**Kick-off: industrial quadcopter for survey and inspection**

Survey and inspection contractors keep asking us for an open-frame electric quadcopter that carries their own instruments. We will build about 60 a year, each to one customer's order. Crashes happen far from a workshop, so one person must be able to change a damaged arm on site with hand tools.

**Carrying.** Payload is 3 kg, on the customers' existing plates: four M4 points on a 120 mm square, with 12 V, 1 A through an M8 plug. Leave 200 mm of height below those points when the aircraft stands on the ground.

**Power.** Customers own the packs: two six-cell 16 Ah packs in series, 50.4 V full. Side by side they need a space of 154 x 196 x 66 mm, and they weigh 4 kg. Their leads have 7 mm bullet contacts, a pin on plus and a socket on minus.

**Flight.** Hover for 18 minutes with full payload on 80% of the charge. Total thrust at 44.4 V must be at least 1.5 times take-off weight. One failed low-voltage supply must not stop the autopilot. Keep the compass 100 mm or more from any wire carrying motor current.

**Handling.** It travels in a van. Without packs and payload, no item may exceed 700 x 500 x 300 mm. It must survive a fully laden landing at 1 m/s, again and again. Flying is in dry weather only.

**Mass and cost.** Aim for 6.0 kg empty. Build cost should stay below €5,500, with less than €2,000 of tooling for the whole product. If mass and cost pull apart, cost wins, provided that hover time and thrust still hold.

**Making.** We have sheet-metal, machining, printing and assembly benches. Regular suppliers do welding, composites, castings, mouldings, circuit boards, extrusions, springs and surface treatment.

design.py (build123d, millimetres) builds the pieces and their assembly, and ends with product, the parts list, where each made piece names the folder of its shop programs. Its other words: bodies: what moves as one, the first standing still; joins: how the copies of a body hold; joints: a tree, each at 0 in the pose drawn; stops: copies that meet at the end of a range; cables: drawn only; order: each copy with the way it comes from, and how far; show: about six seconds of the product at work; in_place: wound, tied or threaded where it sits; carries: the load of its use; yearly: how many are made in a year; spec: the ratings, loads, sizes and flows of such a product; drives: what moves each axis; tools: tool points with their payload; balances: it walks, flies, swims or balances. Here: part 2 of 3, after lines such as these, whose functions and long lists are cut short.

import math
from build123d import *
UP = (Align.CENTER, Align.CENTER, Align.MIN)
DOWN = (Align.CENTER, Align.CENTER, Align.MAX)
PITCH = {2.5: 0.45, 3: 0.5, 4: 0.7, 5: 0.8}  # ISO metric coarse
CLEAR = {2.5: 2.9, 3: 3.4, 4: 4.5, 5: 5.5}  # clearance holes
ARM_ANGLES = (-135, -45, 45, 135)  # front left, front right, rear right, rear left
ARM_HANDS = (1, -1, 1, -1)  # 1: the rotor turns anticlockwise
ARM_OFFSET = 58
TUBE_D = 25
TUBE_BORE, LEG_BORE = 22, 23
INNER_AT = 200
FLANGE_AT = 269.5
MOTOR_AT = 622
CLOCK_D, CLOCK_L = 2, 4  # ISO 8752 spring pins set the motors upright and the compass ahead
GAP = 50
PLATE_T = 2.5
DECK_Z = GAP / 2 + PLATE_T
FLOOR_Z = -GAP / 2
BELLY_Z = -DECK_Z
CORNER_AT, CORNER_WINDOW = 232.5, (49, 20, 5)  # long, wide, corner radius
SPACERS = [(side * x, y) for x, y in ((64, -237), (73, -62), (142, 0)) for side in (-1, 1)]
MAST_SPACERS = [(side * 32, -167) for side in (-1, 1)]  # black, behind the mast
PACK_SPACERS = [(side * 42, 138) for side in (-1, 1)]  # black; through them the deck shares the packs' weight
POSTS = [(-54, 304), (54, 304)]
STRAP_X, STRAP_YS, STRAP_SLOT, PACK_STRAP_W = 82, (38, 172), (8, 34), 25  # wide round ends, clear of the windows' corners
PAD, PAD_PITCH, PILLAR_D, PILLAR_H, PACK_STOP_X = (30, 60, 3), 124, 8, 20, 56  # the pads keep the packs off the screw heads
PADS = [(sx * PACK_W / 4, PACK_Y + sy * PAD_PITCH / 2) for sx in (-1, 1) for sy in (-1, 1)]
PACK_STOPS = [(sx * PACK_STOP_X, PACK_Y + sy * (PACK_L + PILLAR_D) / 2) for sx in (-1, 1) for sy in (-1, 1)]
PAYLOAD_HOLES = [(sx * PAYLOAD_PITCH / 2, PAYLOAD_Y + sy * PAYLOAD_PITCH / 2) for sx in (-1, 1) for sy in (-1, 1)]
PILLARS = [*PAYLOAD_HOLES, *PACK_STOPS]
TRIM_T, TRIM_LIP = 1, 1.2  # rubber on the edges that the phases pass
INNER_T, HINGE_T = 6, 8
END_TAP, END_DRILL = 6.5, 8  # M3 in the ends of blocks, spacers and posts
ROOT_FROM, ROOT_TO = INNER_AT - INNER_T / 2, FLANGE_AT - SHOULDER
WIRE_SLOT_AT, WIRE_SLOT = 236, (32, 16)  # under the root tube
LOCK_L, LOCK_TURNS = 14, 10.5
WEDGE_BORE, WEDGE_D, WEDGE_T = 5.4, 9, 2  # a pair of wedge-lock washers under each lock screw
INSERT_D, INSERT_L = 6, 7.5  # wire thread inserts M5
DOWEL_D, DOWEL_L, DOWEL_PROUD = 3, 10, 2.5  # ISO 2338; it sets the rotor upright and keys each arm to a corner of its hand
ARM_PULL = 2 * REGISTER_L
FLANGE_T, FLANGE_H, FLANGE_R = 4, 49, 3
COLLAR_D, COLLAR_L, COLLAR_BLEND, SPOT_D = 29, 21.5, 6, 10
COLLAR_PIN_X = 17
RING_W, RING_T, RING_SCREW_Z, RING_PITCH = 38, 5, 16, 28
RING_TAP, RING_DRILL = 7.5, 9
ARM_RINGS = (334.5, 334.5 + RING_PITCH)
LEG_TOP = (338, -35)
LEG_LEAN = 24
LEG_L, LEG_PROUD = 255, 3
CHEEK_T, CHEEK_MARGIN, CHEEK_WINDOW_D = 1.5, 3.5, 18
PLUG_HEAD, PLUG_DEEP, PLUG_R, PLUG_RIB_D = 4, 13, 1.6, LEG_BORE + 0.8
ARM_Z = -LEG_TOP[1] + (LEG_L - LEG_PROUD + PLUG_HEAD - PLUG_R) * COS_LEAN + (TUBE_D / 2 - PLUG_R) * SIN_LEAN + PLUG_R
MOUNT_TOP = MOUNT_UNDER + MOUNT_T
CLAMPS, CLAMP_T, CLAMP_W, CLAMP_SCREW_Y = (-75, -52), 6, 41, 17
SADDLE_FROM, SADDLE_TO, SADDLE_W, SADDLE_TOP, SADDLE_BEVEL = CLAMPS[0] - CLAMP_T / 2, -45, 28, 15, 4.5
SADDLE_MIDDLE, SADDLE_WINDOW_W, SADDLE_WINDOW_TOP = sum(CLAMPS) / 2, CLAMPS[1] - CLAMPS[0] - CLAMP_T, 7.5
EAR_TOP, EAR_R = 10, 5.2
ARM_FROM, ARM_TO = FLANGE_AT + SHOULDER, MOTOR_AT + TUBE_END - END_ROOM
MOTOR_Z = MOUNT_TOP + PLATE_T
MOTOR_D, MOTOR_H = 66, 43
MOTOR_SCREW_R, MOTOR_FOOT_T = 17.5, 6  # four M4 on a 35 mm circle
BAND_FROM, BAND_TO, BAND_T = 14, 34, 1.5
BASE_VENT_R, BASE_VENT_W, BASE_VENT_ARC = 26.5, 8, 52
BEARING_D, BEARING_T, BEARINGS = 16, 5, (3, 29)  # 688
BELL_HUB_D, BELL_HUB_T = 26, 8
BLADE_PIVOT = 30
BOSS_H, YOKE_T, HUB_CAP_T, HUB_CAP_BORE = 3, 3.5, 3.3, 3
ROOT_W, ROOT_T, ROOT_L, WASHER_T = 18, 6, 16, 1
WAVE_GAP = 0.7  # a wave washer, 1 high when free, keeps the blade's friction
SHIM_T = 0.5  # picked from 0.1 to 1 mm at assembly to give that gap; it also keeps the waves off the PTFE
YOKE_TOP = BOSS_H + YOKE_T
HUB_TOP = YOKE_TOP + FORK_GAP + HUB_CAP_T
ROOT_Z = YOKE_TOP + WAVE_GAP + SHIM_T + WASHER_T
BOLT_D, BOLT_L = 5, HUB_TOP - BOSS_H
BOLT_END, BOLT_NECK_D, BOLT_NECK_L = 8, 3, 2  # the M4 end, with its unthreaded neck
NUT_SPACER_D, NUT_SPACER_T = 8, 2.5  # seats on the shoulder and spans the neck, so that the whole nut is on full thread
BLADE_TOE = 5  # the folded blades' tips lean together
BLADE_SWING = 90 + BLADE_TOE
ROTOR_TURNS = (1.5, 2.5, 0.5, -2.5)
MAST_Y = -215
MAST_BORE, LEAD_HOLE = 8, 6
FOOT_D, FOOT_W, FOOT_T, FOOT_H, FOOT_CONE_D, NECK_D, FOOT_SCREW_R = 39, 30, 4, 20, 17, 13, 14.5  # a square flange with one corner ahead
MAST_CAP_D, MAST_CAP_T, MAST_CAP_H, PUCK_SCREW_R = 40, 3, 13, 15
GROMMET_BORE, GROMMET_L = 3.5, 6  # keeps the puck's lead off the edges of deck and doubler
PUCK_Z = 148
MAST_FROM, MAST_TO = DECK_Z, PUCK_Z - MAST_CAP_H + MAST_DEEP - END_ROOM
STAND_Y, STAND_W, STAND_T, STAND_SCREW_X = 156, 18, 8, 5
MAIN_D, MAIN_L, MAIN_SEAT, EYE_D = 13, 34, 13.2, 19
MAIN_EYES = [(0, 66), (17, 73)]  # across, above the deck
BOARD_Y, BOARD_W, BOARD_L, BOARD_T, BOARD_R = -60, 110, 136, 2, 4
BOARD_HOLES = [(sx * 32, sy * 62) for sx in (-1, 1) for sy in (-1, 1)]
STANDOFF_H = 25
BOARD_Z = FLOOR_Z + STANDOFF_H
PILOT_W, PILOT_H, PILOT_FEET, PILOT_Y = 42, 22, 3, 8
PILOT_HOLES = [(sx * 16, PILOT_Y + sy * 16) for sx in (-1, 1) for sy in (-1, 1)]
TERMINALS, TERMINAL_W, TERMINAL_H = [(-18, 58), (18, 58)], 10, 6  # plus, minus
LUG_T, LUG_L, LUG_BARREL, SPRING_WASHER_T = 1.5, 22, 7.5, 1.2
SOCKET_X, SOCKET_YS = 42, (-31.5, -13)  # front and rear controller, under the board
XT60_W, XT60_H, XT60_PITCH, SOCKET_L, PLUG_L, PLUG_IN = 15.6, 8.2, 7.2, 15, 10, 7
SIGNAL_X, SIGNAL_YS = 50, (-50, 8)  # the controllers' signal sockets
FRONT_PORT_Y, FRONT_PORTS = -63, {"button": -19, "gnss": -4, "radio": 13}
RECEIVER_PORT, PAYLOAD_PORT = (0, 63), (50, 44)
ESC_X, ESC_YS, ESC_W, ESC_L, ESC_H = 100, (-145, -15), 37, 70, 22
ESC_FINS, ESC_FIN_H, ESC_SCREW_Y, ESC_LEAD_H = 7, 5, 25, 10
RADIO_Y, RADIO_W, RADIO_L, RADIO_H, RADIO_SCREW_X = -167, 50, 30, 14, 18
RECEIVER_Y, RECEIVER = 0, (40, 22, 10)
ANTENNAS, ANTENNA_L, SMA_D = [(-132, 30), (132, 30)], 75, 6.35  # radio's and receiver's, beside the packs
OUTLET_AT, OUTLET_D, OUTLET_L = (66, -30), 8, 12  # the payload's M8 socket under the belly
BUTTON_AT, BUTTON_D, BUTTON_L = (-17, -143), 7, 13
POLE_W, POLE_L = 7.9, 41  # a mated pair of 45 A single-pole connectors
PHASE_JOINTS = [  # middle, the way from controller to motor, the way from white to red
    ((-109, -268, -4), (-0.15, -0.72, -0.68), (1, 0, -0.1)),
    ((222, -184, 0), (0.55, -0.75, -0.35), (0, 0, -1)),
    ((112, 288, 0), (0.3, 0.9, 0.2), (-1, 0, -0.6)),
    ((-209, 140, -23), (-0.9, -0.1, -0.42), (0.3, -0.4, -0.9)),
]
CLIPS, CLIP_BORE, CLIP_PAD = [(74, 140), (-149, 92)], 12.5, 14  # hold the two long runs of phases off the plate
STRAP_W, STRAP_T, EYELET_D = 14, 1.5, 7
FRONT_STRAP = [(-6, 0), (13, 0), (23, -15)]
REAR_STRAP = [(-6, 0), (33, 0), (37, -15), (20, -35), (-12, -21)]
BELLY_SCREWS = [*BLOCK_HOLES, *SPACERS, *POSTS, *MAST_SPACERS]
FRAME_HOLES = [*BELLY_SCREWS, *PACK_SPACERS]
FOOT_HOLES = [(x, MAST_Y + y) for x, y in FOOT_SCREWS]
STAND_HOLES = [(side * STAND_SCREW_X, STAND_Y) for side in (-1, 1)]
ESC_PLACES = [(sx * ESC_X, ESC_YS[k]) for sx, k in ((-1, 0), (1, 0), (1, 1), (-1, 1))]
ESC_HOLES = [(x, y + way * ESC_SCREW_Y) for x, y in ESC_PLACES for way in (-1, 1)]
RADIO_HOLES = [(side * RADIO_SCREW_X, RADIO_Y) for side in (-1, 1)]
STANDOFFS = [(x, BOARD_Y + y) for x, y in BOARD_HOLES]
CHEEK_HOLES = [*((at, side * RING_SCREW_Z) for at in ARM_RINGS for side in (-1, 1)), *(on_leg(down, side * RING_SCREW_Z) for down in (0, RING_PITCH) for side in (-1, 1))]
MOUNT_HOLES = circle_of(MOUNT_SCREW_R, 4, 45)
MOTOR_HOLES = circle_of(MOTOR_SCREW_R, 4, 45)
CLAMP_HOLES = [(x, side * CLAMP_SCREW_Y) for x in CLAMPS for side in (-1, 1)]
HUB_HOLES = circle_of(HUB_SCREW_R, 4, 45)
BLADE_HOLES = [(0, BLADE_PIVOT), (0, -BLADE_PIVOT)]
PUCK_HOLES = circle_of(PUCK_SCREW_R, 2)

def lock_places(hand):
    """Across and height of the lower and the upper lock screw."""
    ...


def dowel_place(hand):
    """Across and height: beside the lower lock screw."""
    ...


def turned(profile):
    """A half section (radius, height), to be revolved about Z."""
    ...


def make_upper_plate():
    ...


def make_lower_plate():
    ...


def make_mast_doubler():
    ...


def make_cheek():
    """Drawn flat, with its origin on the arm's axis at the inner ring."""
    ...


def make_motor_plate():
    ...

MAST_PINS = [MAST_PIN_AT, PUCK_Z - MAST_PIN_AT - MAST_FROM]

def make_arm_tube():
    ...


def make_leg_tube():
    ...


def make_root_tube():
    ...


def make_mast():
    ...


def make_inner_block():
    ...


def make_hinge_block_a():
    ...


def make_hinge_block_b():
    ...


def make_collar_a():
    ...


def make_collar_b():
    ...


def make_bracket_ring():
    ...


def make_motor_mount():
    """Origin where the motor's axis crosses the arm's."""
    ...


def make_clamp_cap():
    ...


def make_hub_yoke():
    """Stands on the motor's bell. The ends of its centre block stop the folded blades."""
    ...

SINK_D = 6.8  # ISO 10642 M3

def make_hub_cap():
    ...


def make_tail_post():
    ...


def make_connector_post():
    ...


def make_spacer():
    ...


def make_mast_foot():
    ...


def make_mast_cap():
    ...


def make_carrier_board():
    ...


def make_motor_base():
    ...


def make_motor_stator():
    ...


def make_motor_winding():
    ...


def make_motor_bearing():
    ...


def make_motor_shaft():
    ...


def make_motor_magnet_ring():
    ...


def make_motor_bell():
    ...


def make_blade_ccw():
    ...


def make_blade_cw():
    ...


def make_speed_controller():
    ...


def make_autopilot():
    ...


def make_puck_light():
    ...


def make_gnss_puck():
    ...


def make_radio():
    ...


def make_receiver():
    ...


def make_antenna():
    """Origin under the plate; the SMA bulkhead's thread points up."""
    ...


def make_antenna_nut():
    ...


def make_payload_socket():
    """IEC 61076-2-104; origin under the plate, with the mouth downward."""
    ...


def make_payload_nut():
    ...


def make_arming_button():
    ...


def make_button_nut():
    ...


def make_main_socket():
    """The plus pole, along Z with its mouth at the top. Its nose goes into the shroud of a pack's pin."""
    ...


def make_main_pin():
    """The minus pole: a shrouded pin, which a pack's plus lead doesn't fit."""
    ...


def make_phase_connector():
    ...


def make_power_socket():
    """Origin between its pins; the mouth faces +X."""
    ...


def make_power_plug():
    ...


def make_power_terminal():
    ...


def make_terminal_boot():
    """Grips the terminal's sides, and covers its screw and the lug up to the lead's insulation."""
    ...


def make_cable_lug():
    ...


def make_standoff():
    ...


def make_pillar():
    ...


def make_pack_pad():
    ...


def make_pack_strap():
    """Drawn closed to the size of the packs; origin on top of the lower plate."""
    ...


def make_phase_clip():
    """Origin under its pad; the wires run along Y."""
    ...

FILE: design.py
def make_foot_plug():
    """The tube's end lies on z = 0, and the tube runs down from it."""
    with BuildPart() as plug:
        Cylinder(TUBE_D / 2, PLUG_HEAD, align=UP)
        fillet(plug.edges().group_by(Axis.Z)[-1], PLUG_R)
        Cylinder(LEG_BORE / 2 - 1.2, PLUG_DEEP, align=DOWN)
        with Locations(*((0, 0, -3 * k) for k in range(1, 5))):
            Cylinder(PLUG_RIB_D / 2, 0.9, align=UP)
        Cylinder(LEG_BORE / 2 - 2.8, PLUG_DEEP, align=DOWN, mode=Mode.SUBTRACT)
    return plug.part


def make_mast_grommet():
    """Origin on top of its flange."""
    with BuildPart() as grommet:
        Cylinder((LEAD_HOLE + 0.3) / 2, GROMMET_L, align=UP)
        Cylinder(LEAD_HOLE / 2 + TRIM_LIP, TRIM_T, align=DOWN)
        Hole(GROMMET_BORE / 2)
    return grommet.part


def make_window_trim():
    """Round a corner window of the lower plate; origin on the plate's underside."""
    with BuildSketch() as opening:
        RectangleRounded(*CORNER_WINDOW)
    outside, inside = (offset(opening.sketch, by) for by in (TRIM_LIP, -TRIM_T))
    with BuildPart() as trim:
        extrude(Pos(0, 0, -TRIM_T) * (outside - inside), PLATE_T + 2 * TRIM_T, dir=(0, 0, 1))
        extrude(outside - opening.sketch, PLATE_T, dir=(0, 0, 1), mode=Mode.SUBTRACT)
    return trim.part


def make_slot_trim():
    """Round the slot of a root tube; origin on the tube's axis."""
    long, wide = WIRE_SLOT
    with BuildPart() as wall:
        with BuildSketch(Plane.YZ):
            Circle(TUBE_D / 2 + TRIM_T)
            Circle(TUBE_BORE / 2 - TRIM_T, mode=Mode.SUBTRACT)
        extrude(amount=long, both=True)
    tube = Pos(ROOT_FROM - WIRE_SLOT_AT) * make_root_tube()
    with BuildPart() as trim:
        with BuildSketch():
            SlotOverall(long + 2 * TRIM_LIP, wide + 2 * TRIM_LIP)
            SlotOverall(long - 2 * TRIM_T, wide - 2 * TRIM_T, mode=Mode.SUBTRACT)
        extrude(amount=-TUBE_D)
        add(wall.part, mode=Mode.INTERSECT)
        add(tube, mode=Mode.SUBTRACT)
    return trim.part


def strap(path):
    """A short hook-and-loop tail, held by its eyelet under one screw of the motor plate."""
    with BuildPart() as band:
        with BuildSketch(Plane.YZ):
            with BuildLine():
                FilletPolyline(*((y, z + STRAP_T / 2) for y, z in path), radius=4)
                offset(amount=STRAP_T / 2)
            make_face()
        extrude(amount=STRAP_W / 2, both=True)
        Cylinder(EYELET_D / 2, 3 * STRAP_T, mode=Mode.SUBTRACT)
    return band.part


def make_front_strap():
    return strap(FRONT_STRAP)


def make_rear_strap():
    return strap(REAR_STRAP)


# Fasteners

def screw(size, length, head, key):
    """A shank under a head, which is given by its half section."""
    top = max(z for _, z in head)
    section = turned([(0, -length), (size / 2 - 0.3, -length), (size / 2, 0.3 - length), *head, (0, top)])
    with BuildPart() as part:
        revolve(section, Axis.Z)
        with BuildSketch(Plane.XY.offset(top)):
            RegularPolygon(key / 2, 6, major_radius=False)
        extrude(amount=-0.4 * size, mode=Mode.SUBTRACT)
    return part.part


def cap_screw(size, length):
    d, key = {2.5: (4.5, 2), 3: (5.5, 2.5), 4: (7, 3), 5: (8.5, 4)}[size]
    return screw(size, length, [(size / 2, 0), (d / 2, 0), (d / 2, 0.9 * size), (d / 2 - 0.1 * size, size)], key)


def button_screw(size, length):
    d, high, key = {2.5: (4.7, 1.4, 1.5), 3: (5.7, 1.65, 2), 5: (9.5, 2.75, 3)}[size]
    return screw(size, length, [(size / 2, 0), (d / 2, 0), (d / 2, 0.15 * high), (0.45 * d, 0.4 * high), (0.36 * d, 0.75 * high), (0.22 * d, high)], key)


def make_hub_screw():
    return screw(3, 25, [(1.5, -1.86), (3.36, 0)], 2)


def make_blade_bolt():
    """A shoulder screw; origin under its head."""
    neck = [(2, -BOLT_L - BOLT_NECK_L), (BOLT_NECK_D / 2, -BOLT_L - BOLT_NECK_L), (BOLT_NECK_D / 2, -BOLT_L)]
    return screw(4, BOLT_L + BOLT_END, [*neck, (BOLT_D / 2, -BOLT_L), (BOLT_D / 2, 0), (4.5, 0), (4.5, 3.6), (4.1, 4)], 2.5)


BLADE_NUT_H = 4.2  # DIN 980 V M4, threaded over its whole height


def lock_nut(size):
    flats, body, high = {3: (5.5, 2.4, 4), 4: (7, 3.2, BLADE_NUT_H)}[size]
    with BuildPart() as nut:
        with BuildSketch():
            RegularPolygon(flats / 2, 6, major_radius=False)
        extrude(amount=body)
        Cylinder(0.47 * flats, high, align=UP)
        Hole(size / 2)
    return nut.part


def washer(bore, outside, thick):
    with BuildPart() as ring:
        Cylinder(outside / 2, thick, align=UP)
        Hole(bore / 2)
    return ring.part


def make_blade_washer():
    return washer(5.3, 10, WASHER_T)


def make_wave_washer():
    return washer(5.3, 10, 0.5)  # drawn flat


def make_terminal_washer():
    return washer(5.1, 9.2, SPRING_WASHER_T)  # drawn flat and closed


def make_strap_eyelet():
    return washer(CLEAR[3], EYELET_D, STRAP_T)


def make_blade_shim():
    return washer(BOLT_D, 10, SHIM_T)


def make_blade_nut_spacer():
    return washer(4.1, NUT_SPACER_D, NUT_SPACER_T)


def make_lock_insert():
    return washer(5, INSERT_D, INSERT_L)


def make_lock_washer():
    return washer(WEDGE_BORE, WEDGE_D, WEDGE_T)  # both halves as one, without their cams and teeth


def make_flange_dowel():
    with BuildPart() as pin:
        Cylinder(DOWEL_D / 2, DOWEL_L, align=UP)
        chamfer(pin.edges().filter_by(GeomType.CIRCLE), 0.3)
    return pin.part


def make_clock_pin():
    """One end lies on z = 0, and it runs down from there."""
    with BuildPart() as pin:
        Cylinder(CLOCK_D / 2, CLOCK_L, align=DOWN)
        chamfer(pin.edges().filter_by(GeomType.CIRCLE), 0.2)
        Hole(CLOCK_D / 2 - 0.4)
        Box(0.24, CLOCK_D, CLOCK_L, align=(Align.CENTER, Align.MAX, Align.MAX), mode=Mode.SUBTRACT)
    return pin.part


# Places

BODY = Pos(0, 0, ARM_Z)
FLIP = Rot(180, 0, 0)
ALONG = Rot(0, 90, 0)  # turns a piece's Z along the arm
ARMS = [BODY * Pos(0, math.copysign(ARM_OFFSET, angle)) * Rot(0, 0, angle) for angle in ARM_ANGLES]
FLANGES = [arm * Pos(FLANGE_AT) for arm in ARMS]
LOCKS = [flange * Pos(0, y, z) * ALONG for flange, hand in zip(FLANGES, ARM_HANDS) for y, z in lock_places(hand)]
DOWELS = [flange * Pos(DOWEL_PROUD - DOWEL_L, *dowel_place(hand)) * ALONG for flange, hand in zip(FLANGES, ARM_HANDS)]
LEGS = [arm * Pos(LEG_TOP[0], 0, LEG_TOP[1]) * Rot(0, 90 - LEG_LEAN, 0) * FLIP for arm in ARMS]  # X runs down the leg, -Z outward
MOUNTS = [arm * Pos(MOTOR_AT) for arm in ARMS]
MOTORS = [mount * Pos(0, 0, MOTOR_Z) for mount in MOUNTS]
ROTORS = [motor * Rot(0, 0, turn) for motor, turn in zip(MOTORS, ROTOR_TURNS)]
HUBS = [rotor * Pos(0, 0, MOTOR_H) for rotor in ROTORS]
BLADES = [[hub * Pos(0, side * BLADE_PIVOT, ROOT_Z + ROOT_T / 2) * Rot(0, 0, 180 + side * BLADE_TOE) for side in (1, -1)] for hub in HUBS]
RINGS = [[*(arm * Pos(at) for at in ARM_RINGS), leg, leg * Pos(RING_PITCH)] for arm, leg in zip(ARMS, LEGS)]
BOARD = BODY * Pos(0, BOARD_Y, BOARD_Z)
SOCKETS = [BOARD * Pos(math.copysign(SOCKET_X, x), SOCKET_YS[ESC_YS.index(y)]) * Rot(0, 0, 180 * (x < 0)) for x, y in ESC_PLACES]
MAINS = [BODY * Pos(x, STAND_Y, DECK_Z + z) * Rot(turn, 0, 0) for (x, z), turn in zip(MAIN_EYES, (90, -90))]
STRAP_SCREWS = {(1, 2): 180, (2, 2): 225}  # arm and screw that hold a strap: the way that it points
STRAPS = [MOTORS[k] * Pos(*MOUNT_HOLES[n]) * Rot(0, 0, way) for (k, n), way in STRAP_SCREWS.items()]


def phase_place(middle, way, across):
    x = Vector(way).normalized()
    return BODY * Plane(middle, x, x.cross(Vector(across))).location


PHASES = [phase_place(*joint) for joint in PHASE_JOINTS]

if __name__ == "__main__":
    inner_block, root_tube, arm_tube, leg_tube = make_inner_block(), make_root_tube(), make_arm_tube(), make_leg_tube()
    block_a, block_b, insert, dowel, clock_pin = make_hinge_block_a(), make_hinge_block_b(), make_lock_insert(), make_flange_dowel(), make_clock_pin()
    collar_a, collar_b, ring, cheek = make_collar_a(), make_collar_b(), make_bracket_ring(), make_cheek()
    lock_washer, nut_spacer, puck_light = make_lock_washer(), make_blade_nut_spacer(), make_puck_light()
    mount, clamp_cap, motor_plate, foot_plug = make_motor_mount(), make_clamp_cap(), make_motor_plate(), make_foot_plug()
    base, stator, winding, bearing = make_motor_base(), make_motor_stator(), make_motor_winding(), make_motor_bearing()
    shaft, magnet_ring, bell = make_motor_shaft(), make_motor_magnet_ring(), make_motor_bell()
    yoke, hub_cap, blade_ccw, blade_cw = make_hub_yoke(), make_hub_cap(), make_blade_ccw(), make_blade_cw()
    blade_bolt, blade_washer, blade_shim, hub_screw = make_blade_bolt(), make_blade_washer(), make_blade_shim(), make_hub_screw()
    spacer, tail_post, controller, standoff = make_spacer(), make_tail_post(), make_speed_controller(), make_standoff()
    pillar, pack_pad, pack_strap, clip = make_pillar(), make_pack_pad(), make_pack_strap(), make_phase_clip()
    socket, plug, terminal, lug, boot, pole = make_power_socket(), make_power_plug(), make_power_terminal(), make_cable_lug(), make_terminal_boot(), make_phase_connector()
    antenna, antenna_nut, window_trim, slot_trim = make_antenna(), make_antenna_nut(), make_window_trim(), make_slot_trim()
    wave_washer, terminal_washer, eyelet = make_wave_washer(), make_terminal_washer(), make_strap_eyelet()
    m3x6, m3x8, m3x16, m4x8, m5x14 = cap_screw(3, 6), cap_screw(3, 8), cap_screw(3, 16), cap_screw(4, 8), cap_screw(5, LOCK_L)
    low_m25x8, low_m3x8, low_m3x16, low_m5x8, m3_nut, m4_nut = button_screw(2.5, 8), button_screw(3, 8), button_screw(3, 16), button_screw(5, 8), lock_nut(3), lock_nut(4)

    assembly = Compound(children=[
        BODY * Pos(0, 0, BELLY_Z) * make_lower_plate(),  # Lower plate-1
        BODY * Pos(0, 0, GAP / 2) * make_upper_plate(),  # Upper plate-1
        *[BODY * Pos(x, y, FLOOR_Z) * spacer for x, y in SPACERS],  # Spacer
        *[BODY * Pos(x, y, FLOOR_Z) * spacer for x, y in (*MAST_SPACERS, *PACK_SPACERS)],  # Deck spacer
        *[BODY * Pos(x, y, FLOOR_Z) * tail_post for x, y in POSTS],  # Tail post
        *[BODY * Pos(x, y, BELLY_Z) * FLIP * m3x8 for x, y in BELLY_SCREWS],  # Belly screw
        *[BODY * Pos(x, y, BELLY_Z) * FLIP * low_m3x8 for x, y in PACK_SPACERS],  # Pack bay screw
        *[BODY * Pos(x, y, DECK_Z) * m3x8 for x, y in FRAME_HOLES],  # Deck screw
        *[arm * Pos(INNER_AT) * inner_block for arm in ARMS],  # Inner block
        *[flange * block_a for flange in FLANGES[0::2]],  # Hinge block A
        *[flange * block_b for flange in FLANGES[1::2]],  # Hinge block B
        *[place * Pos(0, 0, -(HINGE_T + INSERT_L) / 2) * insert for place in LOCKS],  # Lock insert
        *[arm * Pos(ROOT_FROM) * root_tube for arm in ARMS],  # Root tube
        *[arm * Pos(WIRE_SLOT_AT) * slot_trim for arm in ARMS],  # Slot trim
        *[arm * Pos(CORNER_AT, 0, BELLY_Z) * window_trim for arm in ARMS],  # Window trim
        *[place * dowel for place in DOWELS],  # Flange dowel
        *[flange * collar_a for flange in FLANGES[0::2]],  # Collar A
        *[flange * collar_b for flange in FLANGES[1::2]],  # Collar B
        *[place * Pos(0, 0, FLANGE_T) * lock_washer for place in LOCKS],  # Lock washer
        *[place * Pos(0, 0, FLANGE_T + WEDGE_T) * m5x14 for place in LOCKS],  # Lock screw
        *[arm * Pos(ARM_FROM) * arm_tube for arm in ARMS],  # Arm tube
        *[flange * Pos(COLLAR_PIN_X, 0, -COLLAR_D / 2) * FLIP * clock_pin for flange in FLANGES],  # Collar pin
        *[place * Pos(SADDLE_MIDDLE, 0, SADDLE_TOP) * clock_pin for place in MOUNTS],  # Mount pin
        *[place * ring for rings in RINGS for place in rings],  # Bracket ring
        *[rings[n] * Pos(0, 0, -RING_W / 2) * FLIP * low_m3x8 for rings in RINGS for n in (0, 1, 3)],  # Pin screw
        *[arm * Pos(ARM_RINGS[0], y) * Rot(90, 0, 0) * cheek for arm in ARMS for y in (-RING_W / 2, RING_W / 2 + CHEEK_T)],  # Cheek
        *[arm * Pos(x, side * (RING_W / 2 + CHEEK_T), z) * Rot(-90 * side, 0, 0) * low_m25x8 for arm in ARMS for side in (-1, 1) for x, z in CHEEK_HOLES],  # Cheek screw
        *[leg * Pos(-LEG_PROUD) * leg_tube for leg in LEGS],  # Leg tube
        *[leg * Pos(LEG_L - LEG_PROUD) * ALONG * foot_plug for leg in LEGS],  # Foot plug
        *[place * mount for place in MOUNTS],  # Motor mount
        *[place * Pos(x) * clamp_cap for place in MOUNTS for x in CLAMPS],  # Clamp cap
        *[place * Pos(x, y, EAR_TOP) * m3x16 for place in MOUNTS for x, y in CLAMP_HOLES],  # Clamp screw
        *[place * Pos(0, 0, MOUNT_TOP) * motor_plate for place in MOUNTS],  # Motor plate
        *[place * Pos(x, y, STRAP_T * ((k, n) in STRAP_SCREWS)) * low_m3x8 for k, place in enumerate(MOTORS) for n, (x, y) in enumerate(MOUNT_HOLES)],  # Ring screw
        STRAPS[0] * make_front_strap(),  # Front strap-1
        STRAPS[1] * make_rear_strap(),  # Rear strap-1
        *[place * eyelet for place in STRAPS],  # Strap eyelet
        *[place * Pos(x, y, MOUNT_TOP) * FLIP * m4x8 for place in MOUNTS for x, y in MOTOR_HOLES],  # Motor screw
        *[place * base for place in MOTORS],  # Motor base
        *[place * stator for place in MOTORS],  # Motor stator
        *[place * winding for place in MOTORS],  # Motor winding
        *[place * Pos(0, 0, z) * bearing for place in MOTORS for z in BEARINGS],  # Motor bearing
        *[place * shaft for place in ROTORS],  # Motor shaft
        *[place * magnet_ring for place in ROTORS],  # Motor magnet ring
        *[place * bell for place in ROTORS],  # Motor bell
        *[hub * yoke for hub in HUBS],  # Hub yoke
        *[hub * Pos(0, 0, HUB_TOP - HUB_CAP_T) * hub_cap for hub in HUBS],  # Hub cap
        *[hub * Pos(x, y, HUB_TOP - (SINK_D - 6.72) / 2) * hub_screw for hub in HUBS for x, y in HUB_HOLES],  # Hub screw
        *[place * blade_ccw for pair in BLADES[0::2] for place in pair],  # Blade CCW
        *[place * blade_cw for pair in BLADES[1::2] for place in pair],  # Blade CW
        *[hub * Pos(x, y, z) * blade_washer for hub in HUBS for x, y in BLADE_HOLES for z in (ROOT_Z - WASHER_T, ROOT_Z + ROOT_T)],  # Blade washer
        *[hub * Pos(x, y, YOKE_TOP) * wave_washer for hub in HUBS for x, y in BLADE_HOLES],  # Wave washer
        *[hub * Pos(x, y, YOKE_TOP + WAVE_GAP) * blade_shim for hub in HUBS for x, y in BLADE_HOLES],  # Blade shim
        *[hub * Pos(x, y, HUB_TOP) * blade_bolt for hub in HUBS for x, y in BLADE_HOLES],  # Blade bolt
        *[hub * Pos(x, y, BOSS_H) * FLIP * nut_spacer for hub in HUBS for x, y in BLADE_HOLES],  # Blade nut spacer
        *[hub * Pos(x, y, BOSS_H - NUT_SPACER_T) * FLIP * m4_nut for hub in HUBS for x, y in BLADE_HOLES],  # Blade nut
        *[BODY * Pos(x, y, FLOOR_Z) * controller for x, y in ESC_PLACES],  # Speed controller
        BODY * Pos(0, RADIO_Y, FLOOR_Z) * make_radio(),  # Radio-1
        *[BODY * Pos(x, y, BELLY_Z) * FLIP * m3x8 for x, y in (*ESC_HOLES, *RADIO_HOLES, *STANDOFFS)],  # Unit screw
        BODY * Pos(0, RECEIVER_Y, FLOOR_Z) * make_receiver(),  # Receiver-1
        BODY * Pos(*ANTENNAS[0], BELLY_Z) * antenna,  # Antenna-1
        BODY * Pos(*ANTENNAS[0], FLOOR_Z) * antenna_nut,  # Antenna nut-1
        BODY * Pos(*ANTENNAS[1], BELLY_Z) * antenna,  # Receiver antenna-1
        BODY * Pos(*ANTENNAS[1], FLOOR_Z) * antenna_nut,  # Receiver antenna nut-1
        BODY * Pos(*OUTLET_AT, BELLY_Z) * make_payload_socket(),  # Payload socket-1
        BODY * Pos(*OUTLET_AT, FLOOR_Z) * make_payload_nut(),  # Payload nut-1
        *[BODY * Pos(x, y, BELLY_Z) * FLIP * pillar for x, y in PAYLOAD_HOLES],  # Payload pillar
        *[BODY * Pos(x, y, BELLY_Z) * FLIP * pillar for x, y in PACK_STOPS],  # Pack stop
        *[BODY * Pos(x, y, FLOOR_Z) * m4x8 for x, y in PILLARS],  # Pillar screw
        *[BODY * Pos(x, y, BELLY_Z) * pack_pad for x, y in PADS],  # Pack pad
        *[BODY * Pos(0, y, FLOOR_Z) * pack_strap for y in STRAP_YS],  # Pack strap
        *[BODY * Pos(x, y, FLOOR_Z) * standoff for x, y in STANDOFFS],  # Standoff
        BOARD * make_carrier_board(),  # Carrier board-1
        *[BOARD * Pos(x, y, BOARD_T) * m3x6 for x, y in BOARD_HOLES],  # Board screw
        BOARD * Pos(0, PILOT_Y, BOARD_T) * make_autopilot(),  # Autopilot-1
        *[BOARD * Pos(x, y) * FLIP * low_m25x8 for x, y in PILOT_HOLES],  # Autopilot screw
        *[place * socket for place in SOCKETS],  # Power socket
        *[place * Pos(SOCKET_L) * plug for place in SOCKETS],  # Power plug
        *[BOARD * Pos(x, y, BOARD_T) * terminal for x, y in TERMINALS],  # Power terminal
        *[BOARD * Pos(x, y, BOARD_T + TERMINAL_H) * lug for x, y in TERMINALS],  # Cable lug
        *[BOARD * Pos(x, y, BOARD_T + TERMINAL_H + LUG_T) * terminal_washer for x, y in TERMINALS],  # Terminal washer
        *[BOARD * Pos(x, y, BOARD_T + TERMINAL_H + LUG_T + SPRING_WASHER_T) * low_m5x8 for x, y in TERMINALS],  # Terminal screw
        *[BOARD * Pos(x, y, BOARD_T) * boot for x, y in TERMINALS],  # Terminal boot
        *[place * Pos(0, -POLE_W) * pole for place in PHASES],  # Phase connector U
        *[place * pole for place in PHASES],  # Phase connector V
        *[place * Pos(0, POLE_W) * pole for place in PHASES],  # Phase connector W
        *[BODY * Pos(x, y, FLOOR_Z) * clip for x, y in CLIPS],  # Phase clip
        BODY * Pos(0, MAST_Y, DECK_Z) * make_mast_foot(),  # Mast foot-1
        BODY * Pos(0, MAST_Y, GAP / 2 - PLATE_T) * make_mast_doubler(),  # Mast doubler-1
        *[BODY * Pos(x, y, DECK_Z + FOOT_T) * low_m3x16 for x, y in FOOT_HOLES],  # Foot screw
        *[BODY * Pos(x, y, GAP / 2 - PLATE_T) * FLIP * m3_nut for x, y in FOOT_HOLES],  # Foot nut
        BODY * Pos(0, MAST_Y, MAST_FROM) * make_mast(),  # Mast-1
        BODY * Pos(0, MAST_Y, GAP / 2 - PLATE_T) * make_mast_grommet(),  # Mast grommet-1
        BODY * Pos(0, MAST_Y, PUCK_Z) * Rot(0, 180, 0) * make_mast_cap(),  # Mast cap-1
        *[BODY * Pos(0, MAST_Y + NECK_D / 2, MAST_FROM + z) * Rot(-90, 0, 0) * clock_pin for z in MAST_PINS],  # Mast pin
        BODY * Pos(0, MAST_Y, PUCK_Z) * make_gnss_puck(),  # GNSS puck-1
        *[BODY * Pos(0, MAST_Y, PUCK_Z) * Rot(0, 0, turn) * puck_light for turn in (0, 180)],  # Puck light
        *[BODY * Pos(x, MAST_Y + y, PUCK_Z - MAST_CAP_T) * FLIP * m3x8 for x, y in PUCK_HOLES],  # Puck screw
        BODY * Pos(*BUTTON_AT, DECK_Z) * make_arming_button(),  # Arming button-1
        BODY * Pos(*BUTTON_AT, GAP / 2) * FLIP * make_button_nut(),  # Button nut-1
        BODY * Pos(0, STAND_Y, DECK_Z) * make_connector_post(),  # Connector post-1
        *[BODY * Pos(x, y, GAP / 2) * FLIP * m3x8 for x, y in STAND_HOLES],  # Post screw
        MAINS[0] * make_main_socket(),  # Main connector plus-1
        MAINS[1] * make_main_pin(),  # Main connector minus-1
    ])


def point(place, x=0, y=0, z=0):
    return (place * Pos(x, y, z)).position


def heading(place, x, y, z):
    return point(place, x, y, z) - place.position


def listed(vector):
    return [round(v, 4) for v in vector]


def cable(d, finish, corners, bodies=None):
    """A cable along corners, each rounded as widely as its neighbours leave room for."""
    runs = [b - a for a, b in zip(corners, corners[1:])]
    ways = [run.normalized() for run in runs]
    tangents = [0, *(math.tan(math.radians(a.get_angle(b)) / 2) for a, b in zip(ways, ways[1:])), 0]
    bodies = bodies or ["frame"] * len(corners)
    through = [(bodies[0], corners[0], ways[0])]
    for k in range(1, len(runs)):
        room = [0.99 * runs[n].length / max(tangents[n] + tangents[n + 1], 1e-6) for n in (k - 1, k)]
        radius, (before, after) = min(*room, 6 * d), ways[k - 1:k + 1]
        if tangents[k] < 0.01:
            through.append((bodies[k], corners[k], after))
            continue
        bulge = (after - before).normalized() * radius * (math.hypot(1, tangents[k]) - 1)
        reach = radius * tangents[k]
        bend = [(corners[k] - before * reach, before), (corners[k] + bulge, (before + after).normalized()), (corners[k] + after * reach, after)]
        through += [(bodies[k], at, way) for at, way in bend if (at - through[-1][1]).length > 1]
    if (corners[-1] - through[-1][1]).length < 1:
        through.pop()
    through.append((bodies[-1], corners[-1], ways[-1]))
    return {"d": d, "finish": finish, "through": [[body, listed(at), listed(way)] for body, at, way in through]}


def in_body(*corners):
    return [point(BODY, *corner) for corner in corners]


PHASE_D, BRANCH_D, MAIN_LEAD_D = 3.4, 4.4, 6.3  # 14, 12 and 8 AWG silicone wire
SIGNAL_D, COAX_D, CORE_D = 2, 1.8, 1  # a lead of several cores, RG178, one 28 AWG core
PHASE_PITCH, CORE_PITCH = 4.4, 1.25

PHASE_WAYS = [  # corners from the controller to the connector, and from there to the root tube; each with the way in which the three wires lie side by side
    ([((-100, -198, -15), (1, 0, 0)), ((-103, -216, 13), (1, 0.2, 0.2))], [((-154, -252, -46), (0.9, 0.1, 0.4))]),
    ([((100, -210, -15), (-1, 0, 0)), ((126, -190, -14), (0.3, -0.7, -0.6)), ((157, -146, 0), (0.1, -0.4, -0.9))], [((228, -208, -44), (0.3, 1, 0.1))]),
    ([((100, 40, -15), (-1, 0, 0)), ((74, 75, -15), (-1, 0, 0)), ((74, 200, -15), (-1, 0, 0))], [((134, 313, -42), (-0.7, -0.3, -0.6)), ((151, 243, -47), (0.2, 0.2, -1))]),
    ([((-100, 32, -15), (0.9, 0.4, 0)), ((-149, 76, -15), (0.9, 0.45, 0)), ((-149, 104, -15), (1, 0, 0)), ((-149, 136, -2), (0.6, 0.6, -0.5))], [((-244, 234, -69), (0, 0.6, -0.8))]),
]


def phase_cables(k):
    """The three phases of one arm: from the controller to their connectors, and on through the root tube, the collar and the arm to the winding."""
    (x, y), arm, joint, out = ESC_PLACES[k], ARMS[k], PHASES[k], math.copysign(1, ARM_ANGLES[k])
    inward, onward = PHASE_WAYS[k]
    side, loop = (1, 1, -1, -1)[k], (-40, -40, -48, -48)[k]  # the loop under the corner lets the arm come off its spigot
    wires = []
    for n in (-1, 0, 1):
        spread = lambda ways: [point(BODY, *at) + Vector(across).normalized() * n * PHASE_PITCH for at, across in ways]
        lead = point(BODY, x + n * PHASE_PITCH * inward[0][1][0], y + out * ESC_L / 2, FLOOR_Z + ESC_LEAD_H)
        ends = [point(joint, along, n * POLE_W) for along in (-POLE_L / 2 - 19, -POLE_L / 2, POLE_L / 2, POLE_L / 2 + 19)]
        across = side * n * PHASE_PITCH
        in_arm = [point(arm, along, across, z) for along, z in (
            (WIRE_SLOT_AT - 8, loop), (WIRE_SLOT_AT - 8, -3), (FLANGE_AT - HINGE_T, -3), (FLANGE_AT + COLLAR_L, -3), (MOTOR_AT + SADDLE_FROM, -5), (MOTOR_AT - BASE_VENT_R - 12, -5),
            (MOTOR_AT - BASE_VENT_R, -5), (MOTOR_AT - BASE_VENT_R, MOTOR_Z + BAND_FROM))]
        corners = [*ends[2:], *spread(onward), *in_arm]
        wires.append(cable(PHASE_D, "black silicone", [lead, *spread(inward), *ends[:2]]))
        wires.append(cable(PHASE_D, "black silicone", corners, ["frame"] * (len(corners) - 5) + [f"arm {k + 1}"] * 5))
    return wires


def controller_cables(k):
    """Plus, minus and the throttle lead of one speed controller."""
    (x, y), back = ESC_PLACES[k], -math.copysign(1, ARM_ANGLES[k])
    side, face, wires = math.copysign(1, x), y + back * ESC_L / 2, []
    for pin, finish in ((-1, "red silicone"), (1, "black silicone")):
        end = point(SOCKETS[k], SOCKET_L + PLUG_L, pin * XT60_PITCH / 2, -XT60_H / 2)
        start = point(BODY, x + pin * back * XT60_PITCH / 2 - side * 4, face, FLOOR_Z + ESC_LEAD_H)
        wires.append(cable(BRANCH_D, finish, [start, Vector(start.X, end.Y, end.Z), end]))
    end = point(BOARD, side * SIGNAL_X, SIGNAL_YS[ESC_YS.index(y)], BOARD_T)
    start = point(BODY, x + side * 12, face, FLOOR_Z + ESC_LEAD_H)
    high = ARM_Z + 17
    wires.append(cable(SIGNAL_D, "black plastic", [start, start + (0, back * 12, 0), Vector(start.X, face + back * 12, high), Vector(end.X, end.Y, high), end]))
    return wires


def main_cables():
    lugs = [point(BOARD, x, y + LUG_L, BOARD_T + TERMINAL_H + LUG_BARREL / 2) for x, y in TERMINALS]
    tails = [point(place, z=-MAIN_L / 2) for place in MAINS]
    plus = [lugs[0], lugs[0] + (0, 30, 0), *in_body((-52, 120, 2), (-108, 176, 4), (-100, 236, 14), (-44, 206, 26)), tails[0] + (0, 32, -4), tails[0]]
    minus = [lugs[1], lugs[1] + (1, 13, 0), *in_body((36, 48, 38), (62, 76, 42), (54, 122, 54), (64, 120, 96)), tails[1] + (0, -24, 0), tails[1]]
    return [cable(MAIN_LEAD_D, "black silicone", plus), cable(MAIN_LEAD_D, "black silicone", minus)]


def to_port(name):
    """The last two corners of a lead that drops into a socket at the board's front edge."""
    return [point(BOARD, FRONT_PORTS[name], FRONT_PORT_Y, BOARD_T + z) for z in (16, 0)]


def to_antenna(x, y, start, z):
    """A coax runs outward under the phases, and drops into its bulkhead."""
    side = math.copysign(1, x)
    return in_body((side * start, y, z), (x - side * 24, y, z), (x - side * 12, y, -7), (x, y, -7), (x, y, BELLY_Z + 8))


def signal_cables():
    receiver_back, radio_back, low = RECEIVER_Y + RECEIVER[1] / 2, RADIO_Y + RADIO_L / 2, FLOOR_Z + 6
    (button_x, button_y), (port_x, port_y) = BUTTON_AT, RECEIVER_PORT
    return [
        cable(3, "black plastic", [*in_body((0, MAST_Y, PUCK_Z), (0, MAST_Y, 4), (-2, -170, 4), (-4, -150, 18)), *to_port("gnss")]),
        cable(SIGNAL_D, "black plastic", [*in_body((13, radio_back, low), (13, -139, low), (13, -139, 18)), *to_port("radio")]),
        cable(1.2, "black plastic", [*in_body((button_x, button_y, DECK_Z - BUTTON_L), (button_x, button_y, 6), (-18, -133, 6), (-18, -133, 18)), *to_port("button")]),
        *(cable(CORE_D, f"{colour} plastic", [*in_body((x, receiver_back, low), (x, 19, low), (x, 19, 18)), *(point(BOARD, port_x + x, port_y, BOARD_T + z) for z in (16, 0))])
          for x, colour in ((-CORE_PITCH, "red"), (0, "white"), (CORE_PITCH, "black"))),  # 5 V, S.Bus, ground
        cable(3, "black plastic", [*in_body((*OUTLET_AT, BELLY_Z + OUTLET_L), (*OUTLET_AT, 18)), *(point(BOARD, *PAYLOAD_PORT, BOARD_T + z) for z in (16, 0))]),
        cable(COAX_D, "black plastic", [*in_body((-16, radio_back, low), (-16, -40, low), (-26, -20, low)), *to_antenna(*ANTENNAS[0], 26, low)]),
        cable(COAX_D, "black plastic", [*in_body((12, receiver_back, low)), *to_antenna(*ANTENNAS[1], 12, low)]),
    ]


def copies(name, count, first=1):
    return [f"{name}-{first + n}" for n in range(count)]


def of(k, name, each=1):
    """The copies of a piece on arm k."""
    return copies(name, each, k * each + 1)


def collar_of(k):
    return f"Collar {'AB'[k % 2]}-{k // 2 + 1}"


def block_of(k):
    return f"Hinge block {'AB'[k % 2]}-{k // 2 + 1}"


def blades_of(k):
    return of(k // 2, ("Blade CCW", "Blade CW")[k % 2], 2)


def motor_fixed(k):
    return [*of(k, "Motor base"), *of(k, "Motor stator"), *of(k, "Motor winding"), *of(k, "Motor bearing", 2)]


def motor_turning(k):
    return [*of(k, "Motor shaft"), *of(k, "Motor magnet ring"), *of(k, "Motor bell")]


STRAP_OF = {1: ["Front strap-1", "Strap eyelet-1"], 2: ["Rear strap-1", "Strap eyelet-2"]}
POLES_OF = [[f"Phase connector {phase}-{k + 1}" for phase in "UVW"] for k in range(4)]
UNLOCKED = 360 * LOCK_TURNS


def arm_bodies(k):
    on_arm_k = (("Arm tube", 1), ("Collar pin", 1), ("Mount pin", 1), ("Bracket ring", 4), ("Pin screw", 3), ("Cheek", 2), ("Cheek screw", 16), ("Leg tube", 1), ("Foot plug", 1),
                ("Motor mount", 1), ("Clamp cap", 2), ("Clamp screw", 4), ("Motor plate", 1), ("Ring screw", 4), ("Motor screw", 4))
    on_rotor = (("Hub yoke", 1), ("Hub cap", 1), ("Hub screw", 4), ("Wave washer", 2), ("Blade shim", 2), ("Blade washer", 4), ("Blade bolt", 2), ("Blade nut spacer", 2), ("Blade nut", 2))
    return {
        f"arm {k + 1}": [collar_of(k), *(c for name, each in on_arm_k for c in of(k, name, each)), *motor_fixed(k), *STRAP_OF.get(k, [])],
        **{f"lock {k + 1}{end}": [copy, disc] for end, copy, disc in zip("ab", of(k, "Lock screw", 2), of(k, "Lock washer", 2))},
        f"rotor {k + 1}": [*motor_turning(k), *(c for name, each in on_rotor for c in of(k, name, each))],
        **{f"blade {k + 1}{end}": [copy] for end, copy in zip("ab", blades_of(k))},
    }


def arm_joints(k):
    """The two lock screws, at 4 N m and 3.5 kN each, hold the arm on; full thrust adds 0.65 kN to the lower one, and a landing at 1 m/s 1.4 kN.
    For transport the phases are unplugged, the screws come out with their washers, and the arm is drawn off its spigot."""
    n, along = k + 1, listed(heading(FLANGES[k], 1, 0, 0))
    return [
        {"name": f"arm {n}", "type": "slide", "on": "frame", "moves": f"arm {n}", "at": listed(FLANGES[k].position), "axis": along, "range": [0, ARM_PULL],
         "after": {f"lock {n}{end}": UNLOCKED for end in "ab"}, "comes_out": True, "lifted": True, "holds_by": [block_of(k), collar_of(k)]},
        *({"name": f"lock {n}{end}", "type": "screw", "on": "frame", "moves": f"lock {n}{end}", "at": listed(place.position), "axis": along,
           "pitch": PITCH[5], "range": [0, UNLOCKED], "comes_out": True} for end, place in zip("ab", LOCKS[2 * k:])),
        {"name": f"rotor {n}", "type": "hinge", "on": f"arm {n}", "moves": f"rotor {n}", "at": listed(point(MOTORS[k], z=MOTOR_H / 2)), "axis": [0, 0, ARM_HANDS[k]]},
        *({"name": f"blade {n}{end}", "type": "hinge", "on": f"rotor {n}", "moves": f"blade {n}{end}", "at": listed(place.position), "axis": [0, 0, way],
           "range": [0, 2 * BLADE_SWING], "holds_by": [disc, copy]}
          for end, place, way, disc, copy in zip("ab", BLADES[k], (-1, 1), of(k, "Blade washer", 4)[1::2], blades_of(k))),
    ]


def arm_joins(k):
    n = k + 1
    tube, rings = f"Arm tube-{n}", of(k, "Bracket ring", 4)
    return [
        *([f"Root tube-{n}", block, "glue"] for block in (f"Inner block-{n}", block_of(k))),
        [f"Flange dowel-{n}", block_of(k), "press"],
        [f"Collar pin-{n}", collar_of(k), "press"],
        [f"Mount pin-{n}", f"Motor mount-{n}", "press"],
        *([tube, other, "glue"] for other in (collar_of(k), *rings[:2])),
        *([tube, other, "clamp"] for other in (f"Motor mount-{n}", *of(k, "Clamp cap", 2))),
        *([f"Leg tube-{n}", ring, "glue"] for ring in rings[2:]),
        [f"Foot plug-{n}", f"Leg tube-{n}", "press"],
        [f"Power socket-{n}", "Carrier board-1", "solder"],
        [f"Power plug-{n}", f"Power socket-{n}", "press"],  # plugged in, and held by its sprung contacts
    ]


def put(names, way=(0, 0, 1), travel=30):
    return {"put": [names] if isinstance(names, str) else names, "from": listed(way), "travel": travel}


BELOW = (0, 0, -1)


def block_steps(k):
    """The collar is bolted to its block on the bench, before the leg's rings stand in the driver's way."""
    n, along = k + 1, heading(ARMS[k], 1, 0, 0)
    return [
        {"group": f"root {n}", "steps": [
            {"put": [block_of(k)]}, put(of(k, "Lock insert", 2), along, 10), put(f"Flange dowel-{n}", along, 12), put(collar_of(k), along, 10),
            put(of(k, "Lock washer", 2), along, 20), put(of(k, "Lock screw", 2), along, 25)]},
        put([f"@root {n}"]), put(f"Inner block-{n}"),
    ]


def root_steps(k):
    """The lower plate holds both blocks in line while their tube is bonded in."""
    n = k + 1
    return [put(f"Root tube-{n}", heading(ARMS[k], -1, 0, 0), 75), put(f"Slot trim-{n}", BELOW, 25), put(f"Window trim-{n}", BELOW, 10)]


def arm_steps(k):
    n, along, across, down = k + 1, heading(ARMS[k], 1, 0, 0), heading(ARMS[k], 0, 1, 0), heading(LEGS[k], 1, 0, 0)
    rings, pins, cheeks, screws = of(k, "Bracket ring", 4), of(k, "Pin screw", 3), of(k, "Cheek", 2), of(k, "Cheek screw", 16)
    return [
        {"group": f"drive {n}", "steps": [
            {"put": [*motor_fixed(k), *motor_turning(k)]}, put(f"Motor plate-{n}", BELOW), put(of(k, "Motor screw", 4), BELOW, 12), put(f"Motor mount-{n}", BELOW),
            *([put(STRAP_OF[k], heading(STRAPS[k - 1], 0, 1, 0), 50)] if k in STRAP_OF else []), put(of(k, "Ring screw", 4), travel=12), put(f"Mount pin-{n}", travel=8)]},
        {"group": f"leg {n}", "steps": [
            {"put": [f"Leg tube-{n}"]}, put(rings[3], -down, 40), put(pins[2], heading(LEGS[k], 0, 0, -1), 10), put(rings[2], -down, 10), put(f"Foot plug-{n}", down, 20)]},
        {"group": f"arm {n}", "steps": [
            {"put": [f"Arm tube-{n}"]}, put(rings[1], -along, 100), put(rings[0], -along, 70), put(pins[:2], BELOW, 10), put(cheeks[0], -across), put(screws[:4], -across, 10),
            put(f"@leg {n}", across, 45), put(screws[4:8], -across, 10), put(cheeks[1], across), put(screws[8:], across, 10),
            put(f"@drive {n}"), put(of(k, "Clamp cap", 2), BELOW, 20), put(of(k, "Clamp screw", 4), travel=20)]},
        put(f"@arm {n}", along, 25), put(f"Collar pin-{n}", BELOW, 8),
    ]


def propeller_steps(k):
    n, washers = k + 1, of(k, "Blade washer", 4)
    return [
        {"group": f"propeller {n}", "steps": [
            {"put": [f"Hub yoke-{n}"]}, put(of(k, "Wave washer", 2)), put(of(k, "Blade shim", 2)), put(washers[0::2]),
            *(put(copy, heading(place, 0, -way, 0) + Vector(0, 0, 0.2), 40) for copy, place, way in zip(blades_of(k), BLADES[k], (1, -1))),
            put(washers[1::2]), put(f"Hub cap-{n}"), put(of(k, "Blade bolt", 2)), put(of(k, "Blade nut spacer", 2), BELOW, 12), put(of(k, "Blade nut", 2), BELOW, 12)]},
        put(f"@propeller {n}"), put(of(k, "Hub screw", 4)),
    ]


def thread(size, start, end, male=False, pitch=None):
    return {"male": male, "d": size, "pitch": pitch or PITCH[size], "from": list(start), "to": list(end)}


def upright_threads(size, places, start, end):
    return [thread(size, (x, y, start), (x, y, end)) for x, y in places]


def made(folder, material, finish):
    return {"folder": folder, "material": material, "finish": finish}


def bought(name, material, finish, grams, **more):
    return {"bought": name, "material": material, "finish": finish, "grams": grams, **more}


def black(name):
    return {"bought": name, "material": "stainless steel A2", "finish": "blackened steel"}


def bright(name):
    return {"bought": name, "material": "stainless steel A2", "finish": "stainless steel"}


def each_arm(function):
    return [item for k in range(4) for item in function(k)]


def all_joints(name, value, ends=("",)):
    return {f"{name} {k + 1}{end}": value for k in range(4) for end in ends}


ALU, HARD_ALU = "aluminium 6061-T6", "aluminium 7075-T6"
AIRFRAME = ALU
DECK = HARD_ALU
DARK, BLUE, SILVER = "#38383b anodised", "#0b7fb8 anodised", "aluminium"
MOTOR = "brushless outrunner motor 5715, 120 KV, 60 V, 32 A, shaft 8"
GNSS = "GNSS receiver with compass, CAN, 5 V 0.5 W"
ANTENNA, RECEIVER_ANTENNA = (f"whip antenna {band} with SMA bulkhead and nut" for band in ("900 MHz", "2.4 GHz"))
OUTLET = "M8 panel socket with nut, 6 poles, 30 V 1.5 A"
BUTTON = "arming push button M7, momentary, lit, 24 V 0.5 A"
POLE = "single-pole connector 45 A, mated pair"
MAIN = "anti-spark bullet connector 7 mm, 150 A"
PILLAR = bought("aluminium round spacer M4 x 20, threaded, outside 8", "aluminium", "black anodised", 2.1, threads=upright_threads(4, [(0, 0)], 0, PILLAR_H))
CLOCK_PIN = bought("slotted spring pin ISO 8752 2 x 4, stainless", "stainless spring steel", "dark grey steel", 0.06)
STRAP = "hook-and-loop strap 14 mm with eyelet"
TRIM = "rubber U edge trim, cut to length"

product = {
    "name": "Industrial quadcopter",
    "yearly": 60,
    "pieces": {
        "Lower plate": made("lower_plate", DECK, DARK),
        "Upper plate": made("upper_plate", DECK, "#55565a anodised"),
        "Mast doubler": made("mast_doubler", DECK, DARK),
        "Cheek": made("cheek", AIRFRAME, DARK),
        "Motor plate": made("motor_plate", AIRFRAME, DARK),
        "Root tube": made("root_tube", AIRFRAME, DARK),
        "Arm tube": made("arm_tube", AIRFRAME, DARK),
        "Leg tube": made("leg_tube", AIRFRAME, DARK),
        "Mast": made("mast", AIRFRAME, DARK),
        "Inner block": made("inner_block", ALU, BLUE),
        "Hinge block A": made("hinge_block_a", HARD_ALU, BLUE),
        "Hinge block B": made("hinge_block_b", HARD_ALU, BLUE),
        "Collar A": made("collar_a", HARD_ALU, BLUE),
        "Collar B": made("collar_b", HARD_ALU, BLUE),
        "Bracket ring": made("bracket_ring", ALU, BLUE),
        "Motor mount": made("motor_mount", ALU, BLUE),
        "Clamp cap": made("clamp_cap", ALU, BLUE),
        "Hub yoke": made("hub_yoke", ALU, "black anodised"),
        "Hub cap": made("hub_cap", ALU, SILVER),
        "Spacer": made("spacer", ALU, SILVER),
        "Deck spacer": made("spacer", ALU, DARK),
        "Tail post": made("tail_post", ALU, "grey anodised"),
        "Mast foot": made("mast_foot", ALU, "black anodised"),
        "Mast cap": made("mast_cap", ALU, "black anodised"),
        "Connector post": made("connector_post", ALU, "black anodised"),
        "Carrier board": made("carrier_board", "FR4", "black plastic"),
        "Motor base": bought(MOTOR, "aluminium 7075", SILVER, 48, threads=upright_threads(4, MOTOR_HOLES, 0, MOTOR_FOOT_T)),
        "Motor stator": bought(MOTOR, "electrical steel", "dark grey steel", 145),
        "Motor winding": bought(MOTOR, "copper", "copper", 62),
        "Motor bearing": bought(MOTOR, "bearing steel", "steel", 4),
        "Motor shaft": bought(MOTOR, "stainless steel", "stainless steel", 19),
        "Motor magnet ring": bought(MOTOR, "steel and NdFeB magnets", "black paint", 92),
        "Motor bell": bought(MOTOR, "aluminium 7075", SILVER, 26, threads=upright_threads(3, HUB_HOLES, MOTOR_H, MOTOR_H - BELL_HUB_T)),
        "Blade CCW": bought("folding propeller blade 24 x 8, anticlockwise", "carbon fibre composite", "#262626 plastic", 32),
        "Blade CW": bought("folding propeller blade 24 x 8, clockwise", "carbon fibre composite", "#262626 plastic", 32),
        "Blade bolt": bought("shoulder screw 5 x 16, M4, 12.9, zinc flake", "alloy steel 12.9", "zinc steel", 4.9,
                             threads=[thread(4, (0, 0, -BOLT_L - BOLT_NECK_L), (0, 0, -BOLT_L - BOLT_END), True)]),
        "Blade nut spacer": bought("hardened spacer washer 4.1 x 8 x 2.5, zinc flake", "hardened steel", "zinc steel", 0.73),
        # Tightened to 2 N m, about 2 kN; the nut's proof load is 9 kN.
        "Blade nut": bought("all-metal lock nut M4, DIN 980 V, class 10, zinc flake", "steel class 10", "zinc steel", 0.85, threads=upright_threads(4, [(0, 0)], 0, BLADE_NUT_H)),
        "Blade washer": bought("ptfe washer M5, 5.3 x 10 x 1", "ptfe", "white plastic", 0.12),
        "Wave washer": bright("DIN137 M5"),
        "Blade shim": bought("shim ring 5 x 10 x 0.5, stainless, DIN 988", "stainless steel", "stainless steel", 0.23),
        "Speed controller": bought("brushless speed controller 60 A, 85 V, with current limit, in a finned case", "aluminium", "#5c5e62 anodised", 125,
                                   threads=upright_threads(3, [(0, way * ESC_SCREW_Y) for way in (-1, 1)], 0, END_TAP)),
        "Autopilot": bought("autopilot module 5 V 2.5 W with triple IMU on its own dampers and two barometers", "aluminium", "#f2673a paint", 36,
                            threads=upright_threads(2.5, [(x, y - PILOT_Y) for x, y in PILOT_HOLES], 0, RING_TAP)),
        "GNSS puck": bought(GNSS, "ABS", "#4a4a4a plastic", 50, threads=upright_threads(3, PUCK_HOLES, 0, END_TAP)),
        "Puck light": bought(GNSS, "PC", "white plastic", 0.1),
        "Radio": bought("telemetry radio 900 MHz, 5 V 3 W", "aluminium", BLUE, 40, threads=upright_threads(3, [(x, 0) for x, _ in RADIO_HOLES], 0, END_TAP)),
        "Receiver": bought("remote control receiver 2.4 GHz, S.Bus, 5 V 0.5 W", "ABS", "black plastic", 15),
        "Antenna": bought(ANTENNA, "brass and TPE", "black plastic", 12, threads=[thread(SMA_D, (0, 0, 0), (0, 0, 8), True, 0.7056)]),
        "Antenna nut": bought(ANTENNA, "brass", "brass", 0.5, threads=[thread(SMA_D, (0, 0, 0), (0, 0, 2), False, 0.7056)]),
        "Receiver antenna": bought(RECEIVER_ANTENNA, "brass and TPE", "black plastic", 10, threads=[thread(SMA_D, (0, 0, 0), (0, 0, 8), True, 0.7056)]),
        "Receiver antenna nut": bought(RECEIVER_ANTENNA, "brass", "brass", 0.5, threads=[thread(SMA_D, (0, 0, 0), (0, 0, 2), False, 0.7056)]),
        "Payload socket": bought(OUTLET, "brass", "nickel", 6, threads=[thread(OUTLET_D, (0, 0, 0), (0, 0, OUTLET_L), True, 0.5)]),
        "Payload nut": bought(OUTLET, "brass", "nickel", 0.9, threads=[thread(OUTLET_D, (0, 0, 0), (0, 0, 2), False, 0.5)]),
        "Arming button": bought(BUTTON, "brass", "black plastic", 3, threads=[thread(BUTTON_D, (0, 0, 0), (0, 0, -8), True, 0.75)]),
        "Button nut": bought(BUTTON, "brass", "nickel", 0.7, threads=[thread(BUTTON_D, (0, 0, 0), (0, 0, 2), False, 0.75)]),
        "Main connector plus": bought(f"{MAIN}, female", "PA6 and brass", "#a5202c plastic", 14),
        "Main connector minus": bought(f"{MAIN}, shrouded male", "PA6 and brass", "black plastic", 14),
        "Phase connector U": bought(POLE, "PC and copper", "white plastic", 6),
        "Phase connector V": bought(POLE, "PC and copper", "black plastic", 6),
        "Phase connector W": bought(POLE, "PC and copper", "#c8403c plastic", 6),
        "Phase clip": bought("self-adhesive cable clip 12.5 mm", "PA6", "black plastic", 0.6),
        "Power socket": bought("XT60 board socket, 60 A", "PA6 and brass", "black plastic", 4),
        "Power plug": bought("XT60 cable plug, 60 A", "PA6 and brass", "black plastic", 3.5),
        "Power terminal": bought("press-fit board power terminal M5, 10 x 10, 16 pins, 180 A, tinned brass", "brass", "tin", 4.8, threads=upright_threads(5, [(0, 0)], TERMINAL_H, 0.2)),
        "Terminal boot": bought("insulating boot for an M5 terminal and lug", "silicone", "black silicone", 1.7),
        "Cable lug": bought("bare ring terminal 10 mm2, M5", "copper", "tin", 4),
        "Standoff": bought("hexagon pillar M3 x 25, tapped through, nickel-plated", "brass", "nickel", 4.1, threads=upright_threads(3, [(0, 0)], 0, STANDOFF_H)),
        "Payload pillar": PILLAR,
        "Pack stop": PILLAR,
        "Pack pad": bought("self-adhesive non-slip battery pad 30 x 60 x 3", "silicone", "black rubber", 6),
        "Pack strap": bought("hook-and-loop battery strap 25 x 600, rubber-faced", "nylon fabric", "black fabric", 13),
        "Foot plug": bought("ribbed rubber foot plug for tube 25 x 1", "rubber EPDM", "black rubber", 4),
        "Front strap": bought(STRAP, "nylon fabric", "black fabric", 1),
        "Rear strap": bought(STRAP, "nylon fabric", "black fabric", 2),
        "Strap eyelet": bought(STRAP, "brass", "blackened steel", 0.3),
        "Mast grommet": bought("flanged rubber cable sleeve 3.5 x 6, for a 6 mm hole", "rubber EPDM", "black rubber", 0.2),
        "Window trim": bought(f"{TRIM}, for 2.5 mm", "rubber EPDM", "black rubber", 1.1),
        "Slot trim": bought(f"{TRIM}, for 1.5 mm", "rubber EPDM", "black rubber", 0.6),
        "Flange dowel": bright("ISO2338 3x10"),
        "Lock insert": bought("wire thread insert M5 x 7.5, DIN 8140", "stainless steel", "stainless steel", 0.4,
                              threads=[thread(5, (0, 0, 0), (0, 0, INSERT_L)), thread(INSERT_D, (0, 0, 0), (0, 0, INSERT_L), True, PITCH[5])]),
        "Lock washer": bought("wedge-lock washer pair M5, 5.4 x 9 x 2, stainless, captive on its screw", "stainless steel 316", "stainless steel", 0.6),
        "Collar pin": CLOCK_PIN,
        "Mount pin": CLOCK_PIN,
        "Mast pin": CLOCK_PIN,
        # Screws that go into metal take medium thread locker; the lock screws, which are undone in the field, have wedge-lock washers instead.
        "Lock screw": bright("ISO4762 M5x14"),
        "Belly screw": black("ISO4762 M3x8"),
        "Pack bay screw": black("ISO7380 M3x8"),
        "Deck screw": black("ISO4762 M3x8"),
        "Unit screw": black("ISO4762 M3x8"),
        "Puck screw": black("ISO4762 M3x8"),
        "Board screw": black("ISO4762 M3x6"),
        "Post screw": black("ISO4762 M3x8"),
        "Clamp screw": black("ISO4762 M3x16"),
        "Foot screw": black("ISO7380 M3x16"),
        "Motor screw": black("ISO4762 M4x8"),
        "Pillar screw": black("ISO4762 M4x8"),
        "Cheek screw": black("ISO7380 M2.5x8"),
        "Autopilot screw": black("ISO7380 M2.5x8"),
        "Pin screw": bright("ISO7380 M3x8"),
        "Ring screw": black("ISO7380 M3x8"),
        "Terminal screw": bright("ISO7380 M5x8"),
        "Terminal washer": bought("spring lock washer M5, DIN 127 B, 5.1 x 9.2 x 1.2", "spring steel", "zinc steel", 0.36),
        "Hub screw": bright("ISO10642 M3x25"),
        "Foot nut": bright("ISO10511 M3"),
    },
    "bodies": {"frame": ["Lower plate-1"], **{name: members for k in range(4) for name, members in arm_bodies(k).items()}},
    "joins": [
        *each_arm(arm_joins),
        ["Mast-1", "Mast foot-1", "glue"],
        ["Mast-1", "Mast cap-1", "glue"],
        ["Mast doubler-1", "Upper plate-1", "glue"],
        ["Mast grommet-1", "Upper plate-1", "press"],
        ["Mast pin-1", "Mast foot-1", "press"],
        ["Mast pin-2", "Mast cap-1", "press"],
        *([copy, "Lower plate-1", "glue"] for copy in (*copies("Pack pad", len(PADS)), *copies("Phase clip", 2))),
        *([copy, "Lower plate-1", "tie"] for copy in copies("Pack strap", 2)),  # threaded through two slots and closed on itself
        ["Receiver-1", "Lower plate-1", "glue"],  # double-sided foam tape
        ["Main connector plus-1", "Connector post-1", "glue"],
        ["Main connector minus-1", "Connector post-1", "glue"],
        *([copy, "Carrier board-1", "press"] for copy in copies("Power terminal", 2)),
        *([boot, copy, "press"] for boot, copy in zip(copies("Terminal boot", 2), copies("Power terminal", 2))),
    ],
    "joints": each_arm(arm_joints),
    "stops": [
        *({"joint": f"arm {k + 1}", "at": 0, "between": [collar_of(k), block_of(k)]} for k in range(4)),
        *({"joint": f"blade {k + 1}{end}", "at": at, "between": [copy, f"Hub yoke-{k + 1}"]} for k in range(4) for end, copy in zip("ab", blades_of(k)) for at in (0, 2 * BLADE_SWING)),
    ],
